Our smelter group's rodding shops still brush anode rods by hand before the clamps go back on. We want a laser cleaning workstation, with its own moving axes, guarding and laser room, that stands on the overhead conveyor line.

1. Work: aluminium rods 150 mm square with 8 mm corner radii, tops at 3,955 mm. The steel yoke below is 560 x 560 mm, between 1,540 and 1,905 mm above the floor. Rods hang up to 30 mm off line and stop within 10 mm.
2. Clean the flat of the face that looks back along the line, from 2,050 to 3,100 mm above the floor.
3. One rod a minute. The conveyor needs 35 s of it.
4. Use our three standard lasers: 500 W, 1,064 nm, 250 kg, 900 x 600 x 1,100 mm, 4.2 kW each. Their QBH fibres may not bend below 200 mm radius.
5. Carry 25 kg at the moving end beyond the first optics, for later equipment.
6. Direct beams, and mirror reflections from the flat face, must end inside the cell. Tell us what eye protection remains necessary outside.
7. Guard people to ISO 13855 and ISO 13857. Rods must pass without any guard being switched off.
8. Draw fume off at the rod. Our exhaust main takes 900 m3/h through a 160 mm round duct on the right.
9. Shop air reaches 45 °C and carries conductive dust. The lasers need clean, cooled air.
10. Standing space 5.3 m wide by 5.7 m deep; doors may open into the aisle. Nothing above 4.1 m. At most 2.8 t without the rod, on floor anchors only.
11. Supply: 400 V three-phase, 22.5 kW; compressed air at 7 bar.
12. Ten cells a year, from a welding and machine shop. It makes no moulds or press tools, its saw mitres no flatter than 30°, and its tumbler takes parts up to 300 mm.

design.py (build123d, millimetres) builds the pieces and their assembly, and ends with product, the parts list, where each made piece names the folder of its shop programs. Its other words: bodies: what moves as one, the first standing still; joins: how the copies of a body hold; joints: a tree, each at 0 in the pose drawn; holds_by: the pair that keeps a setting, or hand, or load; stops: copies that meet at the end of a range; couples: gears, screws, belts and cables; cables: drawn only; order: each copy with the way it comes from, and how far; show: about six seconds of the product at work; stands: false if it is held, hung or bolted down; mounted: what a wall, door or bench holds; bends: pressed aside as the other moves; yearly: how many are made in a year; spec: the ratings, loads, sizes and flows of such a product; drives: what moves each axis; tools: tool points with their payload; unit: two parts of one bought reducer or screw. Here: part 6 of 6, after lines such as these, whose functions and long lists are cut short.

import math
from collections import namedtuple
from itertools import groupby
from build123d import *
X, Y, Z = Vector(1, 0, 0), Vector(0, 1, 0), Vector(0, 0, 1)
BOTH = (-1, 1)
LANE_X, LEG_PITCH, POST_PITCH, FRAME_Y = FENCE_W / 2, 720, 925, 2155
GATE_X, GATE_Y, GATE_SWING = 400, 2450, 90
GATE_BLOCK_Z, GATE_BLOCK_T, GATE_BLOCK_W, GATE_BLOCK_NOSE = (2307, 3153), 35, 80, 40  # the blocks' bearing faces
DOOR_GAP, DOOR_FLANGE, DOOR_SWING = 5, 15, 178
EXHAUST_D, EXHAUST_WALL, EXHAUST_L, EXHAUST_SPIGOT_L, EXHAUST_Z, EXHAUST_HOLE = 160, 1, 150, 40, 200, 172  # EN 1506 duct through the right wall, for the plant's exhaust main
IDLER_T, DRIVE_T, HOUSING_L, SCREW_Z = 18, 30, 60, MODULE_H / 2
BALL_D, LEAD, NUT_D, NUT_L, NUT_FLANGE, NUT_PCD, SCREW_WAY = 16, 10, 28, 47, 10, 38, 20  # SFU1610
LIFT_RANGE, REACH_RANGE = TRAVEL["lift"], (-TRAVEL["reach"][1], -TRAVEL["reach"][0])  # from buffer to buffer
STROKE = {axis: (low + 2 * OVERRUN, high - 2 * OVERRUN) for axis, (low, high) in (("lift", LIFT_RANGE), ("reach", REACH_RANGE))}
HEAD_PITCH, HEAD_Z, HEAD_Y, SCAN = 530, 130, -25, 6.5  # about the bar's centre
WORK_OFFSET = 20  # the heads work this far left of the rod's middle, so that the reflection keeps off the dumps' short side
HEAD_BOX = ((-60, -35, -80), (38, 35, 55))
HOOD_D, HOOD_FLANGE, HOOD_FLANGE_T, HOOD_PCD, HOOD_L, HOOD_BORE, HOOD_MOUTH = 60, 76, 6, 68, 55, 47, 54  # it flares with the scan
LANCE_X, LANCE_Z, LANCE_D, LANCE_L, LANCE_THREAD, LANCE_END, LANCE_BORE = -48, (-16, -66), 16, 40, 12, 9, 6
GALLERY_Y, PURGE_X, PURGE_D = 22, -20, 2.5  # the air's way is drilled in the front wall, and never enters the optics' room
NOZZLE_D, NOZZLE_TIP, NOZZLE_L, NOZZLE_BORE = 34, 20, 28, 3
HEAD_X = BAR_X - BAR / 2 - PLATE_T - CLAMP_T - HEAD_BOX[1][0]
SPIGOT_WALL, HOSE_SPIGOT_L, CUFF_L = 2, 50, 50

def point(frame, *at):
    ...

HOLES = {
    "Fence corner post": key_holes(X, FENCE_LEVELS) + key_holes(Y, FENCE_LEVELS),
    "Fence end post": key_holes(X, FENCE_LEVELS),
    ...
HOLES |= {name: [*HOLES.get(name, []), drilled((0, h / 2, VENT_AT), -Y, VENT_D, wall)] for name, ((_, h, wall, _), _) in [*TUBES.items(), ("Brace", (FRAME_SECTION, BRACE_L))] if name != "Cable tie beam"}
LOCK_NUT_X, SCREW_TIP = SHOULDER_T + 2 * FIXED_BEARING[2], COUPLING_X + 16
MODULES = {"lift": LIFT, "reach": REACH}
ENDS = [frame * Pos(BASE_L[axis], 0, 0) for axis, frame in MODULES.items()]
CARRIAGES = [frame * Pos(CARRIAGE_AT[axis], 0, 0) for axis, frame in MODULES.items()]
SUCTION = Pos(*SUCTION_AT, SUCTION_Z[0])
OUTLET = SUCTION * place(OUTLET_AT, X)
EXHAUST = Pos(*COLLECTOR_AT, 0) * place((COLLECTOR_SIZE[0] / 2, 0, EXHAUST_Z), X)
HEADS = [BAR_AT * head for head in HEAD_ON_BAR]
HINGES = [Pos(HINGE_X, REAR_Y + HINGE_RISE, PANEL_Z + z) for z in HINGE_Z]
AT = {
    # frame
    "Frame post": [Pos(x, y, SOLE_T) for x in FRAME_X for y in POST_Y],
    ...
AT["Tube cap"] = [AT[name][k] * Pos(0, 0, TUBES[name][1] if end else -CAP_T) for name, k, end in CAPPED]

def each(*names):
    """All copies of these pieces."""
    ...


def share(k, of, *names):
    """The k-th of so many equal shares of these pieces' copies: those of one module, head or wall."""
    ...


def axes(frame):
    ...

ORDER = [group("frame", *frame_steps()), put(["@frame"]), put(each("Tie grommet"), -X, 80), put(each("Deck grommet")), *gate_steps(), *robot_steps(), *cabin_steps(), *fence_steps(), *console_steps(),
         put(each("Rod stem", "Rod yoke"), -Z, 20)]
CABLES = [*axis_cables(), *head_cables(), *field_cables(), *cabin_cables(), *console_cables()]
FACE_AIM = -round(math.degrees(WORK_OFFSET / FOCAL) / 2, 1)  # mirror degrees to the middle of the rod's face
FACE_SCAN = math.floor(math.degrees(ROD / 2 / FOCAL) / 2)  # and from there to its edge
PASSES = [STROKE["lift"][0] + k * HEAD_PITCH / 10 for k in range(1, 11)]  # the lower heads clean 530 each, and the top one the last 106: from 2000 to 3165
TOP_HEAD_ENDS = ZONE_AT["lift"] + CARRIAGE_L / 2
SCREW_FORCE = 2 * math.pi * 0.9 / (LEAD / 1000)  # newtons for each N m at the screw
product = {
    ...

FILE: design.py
    "joints": [
        {"name": "lift", "type": "slide", "on": "frame", "moves": "carriages", "at": list(point(CARRIAGES[0], 0, 0, SCREW_Z)), "axis": [0, 0, 1], "range": list(LIFT_RANGE)},
        {"name": "reach", "type": "slide", "on": "carriages", "moves": "boom", "at": list(point(CARRIAGES[1], 0, 0, SCREW_Z)), "axis": [1, 0, 0], "range": list(REACH_RANGE)},
        {"name": "lift screw", "type": "hinge", "on": "frame", "moves": "lift spindle", "at": list(point(ENDS[0], LOCK_NUT_X, 0, SCREW_Z)), "axis": [0, 0, 1]},
        {"name": "reach screw", "type": "hinge", "on": "boom", "moves": "reach spindle", "at": list(point(ENDS[1], LOCK_NUT_X, 0, SCREW_Z)), "axis": [1, 0, 0]},
        *[{"name": f"scan {k + 1}", "type": "hinge", "on": "boom", "moves": f"mirror {k + 1}", "at": list(point(at, 0, 0, HEAD_BOX[1][2])), "axis": list(axes(at)[2]), "range": [-SCAN, SCAN]} for k, at in enumerate(HEADS)],
        {"name": "gate", "type": "hinge", "on": "frame", "moves": "gate", "at": [GATE_X, GATE_Y, GATE_BLOCK_Z[0]], "axis": [0, 0, 1], "range": [0, GATE_SWING]},
        {"name": "door", "type": "hinge", "on": "frame", "moves": "door", "at": list(HINGES[0].position), "axis": [0, 0, -1], "range": [0, DOOR_SWING], "holds_by": "hand"}],  # shut, its magnetic catch holds it
    "stops": [{"joint": "door", "at": 0, "between": ["Door striker-1", "Door switch-1"]}, {"joint": "gate", "at": 0, "between": ["Gate screen-1", "Gate buffer-1"]},
              *[{"joint": axis, "at": at, "between": [f"Carriage-{k + 1}", f"{buffer}-{2 * k + 1}"]} for k, (axis, ends, buffers) in enumerate((
                  ("lift", LIFT_RANGE, ("Idler buffer", "Drive buffer")), ("reach", REACH_RANGE, ("Drive buffer", "Idler buffer")))) for at, buffer in zip(ends, buffers)]],
    "couples": [{"follows": f"{axis} screw", "drive": axis, "ratio": sign * 360 / LEAD, "between": each(f"{axis.title()} ball screw", f"{axis.title()} ball nut"), "unit": True} for axis, sign in zip(MODULES, BOTH)],
    "drives": [  # the servos turn the spindles, which the couples tie to the slides
        *[{"joint": axis, "by": share(k, 2, "Servo", "Servo rotor"), "rated": round(1.27 * SCREW_FORCE), "peak": round(3.8 * SCREW_FORCE), "speed": 250, "brake": True} for k, axis in enumerate(MODULES)],
        *[{"joint": f"scan {k + 1}", "by": share(k, 3, "Galvanometer", "Scan mirror"), "rated": 0.02, "peak": 0.04, "speed": 680} for k in range(3)],
        {"joint": "gate", "by": each("Gate actuator", "Actuator pinion"), "rated": 40, "peak": 40, "speed": 30}],
    "tools": [{"on": "Lens hood-2", "at": list(point(HEADS[1], 0, HEAD_BOX[1][1] + HOOD_L, 0)), "payload_kg": 25}],
    "cables": CABLES,
    "order": ORDER,
    "show": [
        {"move": {"reach": LANE_X - WORK_OFFSET - HEAD_X, "lift": STROKE["lift"][0]}, "seconds": 0.8},
        *[{"move": {"lift": lift, **{f"scan {n}": FACE_AIM + FACE_SCAN * (-1) ** k for n in (1, 2, 3) if n < 3 or lift <= TOP_HEAD_ENDS}}, "seconds": 0.25, "steady": True} for k, lift in enumerate(PASSES)],
        {"move": {"reach": STROKE["reach"][1], "scan 1": 0, "scan 2": 0, "scan 3": 0}, "seconds": 0.8},
        {"move": {"gate": GATE_SWING}, "seconds": 1.2},
        {"move": {"gate": 0, "lift": 0, "reach": 0}, "seconds": 1.8}],
    "stands": False,
    # Frame, fence, cabin and console are anchored, and the conveyor holds the rod; the cabin's heavy units stand on the floor by their weight
    "mounted": each("Foot plate", "Floor bracket", "Console foot", "Laser unit", "Dust collector", "Air conditioner", "Rod stem"),
    "spec": {
        "grams": 2450000,
        "volts": 400, "watts": 22500,
        "flows": [  # a head's air to a nozzle and to the hood, the suction through the duct, and the collector's exhaust through the cabin's wall
            {"of": "air", "bar": 0.1, "in": list(AT["Air fitting"][1].position), "out": list(point(AT["Air nozzle"][2], 0, 0, NOZZLE_L - 2)), "bore": 2},
            {"of": "air", "bar": 0.1, "in": list(AT["Air fitting"][1].position), "out": list(point(HEADS[1], PURGE_X, HEAD_BOX[1][1] + 5, LANCE_Z[0])), "bore": 2},
            {"of": "air", "bar": 0.025, "in": list(point(SUCTION, *(HOLES["Suction duct"][-1].at + X))), "out": list(point(OUTLET, 0, 0, HOSE_SPIGOT_L - 2)), "bore": 22},
            {"of": "air", "bar": 0.002, "in": list(EXHAUST.position), "out": list(point(EXHAUST, 0, 0, EXHAUST_L - 2)), "bore": 140}]}}
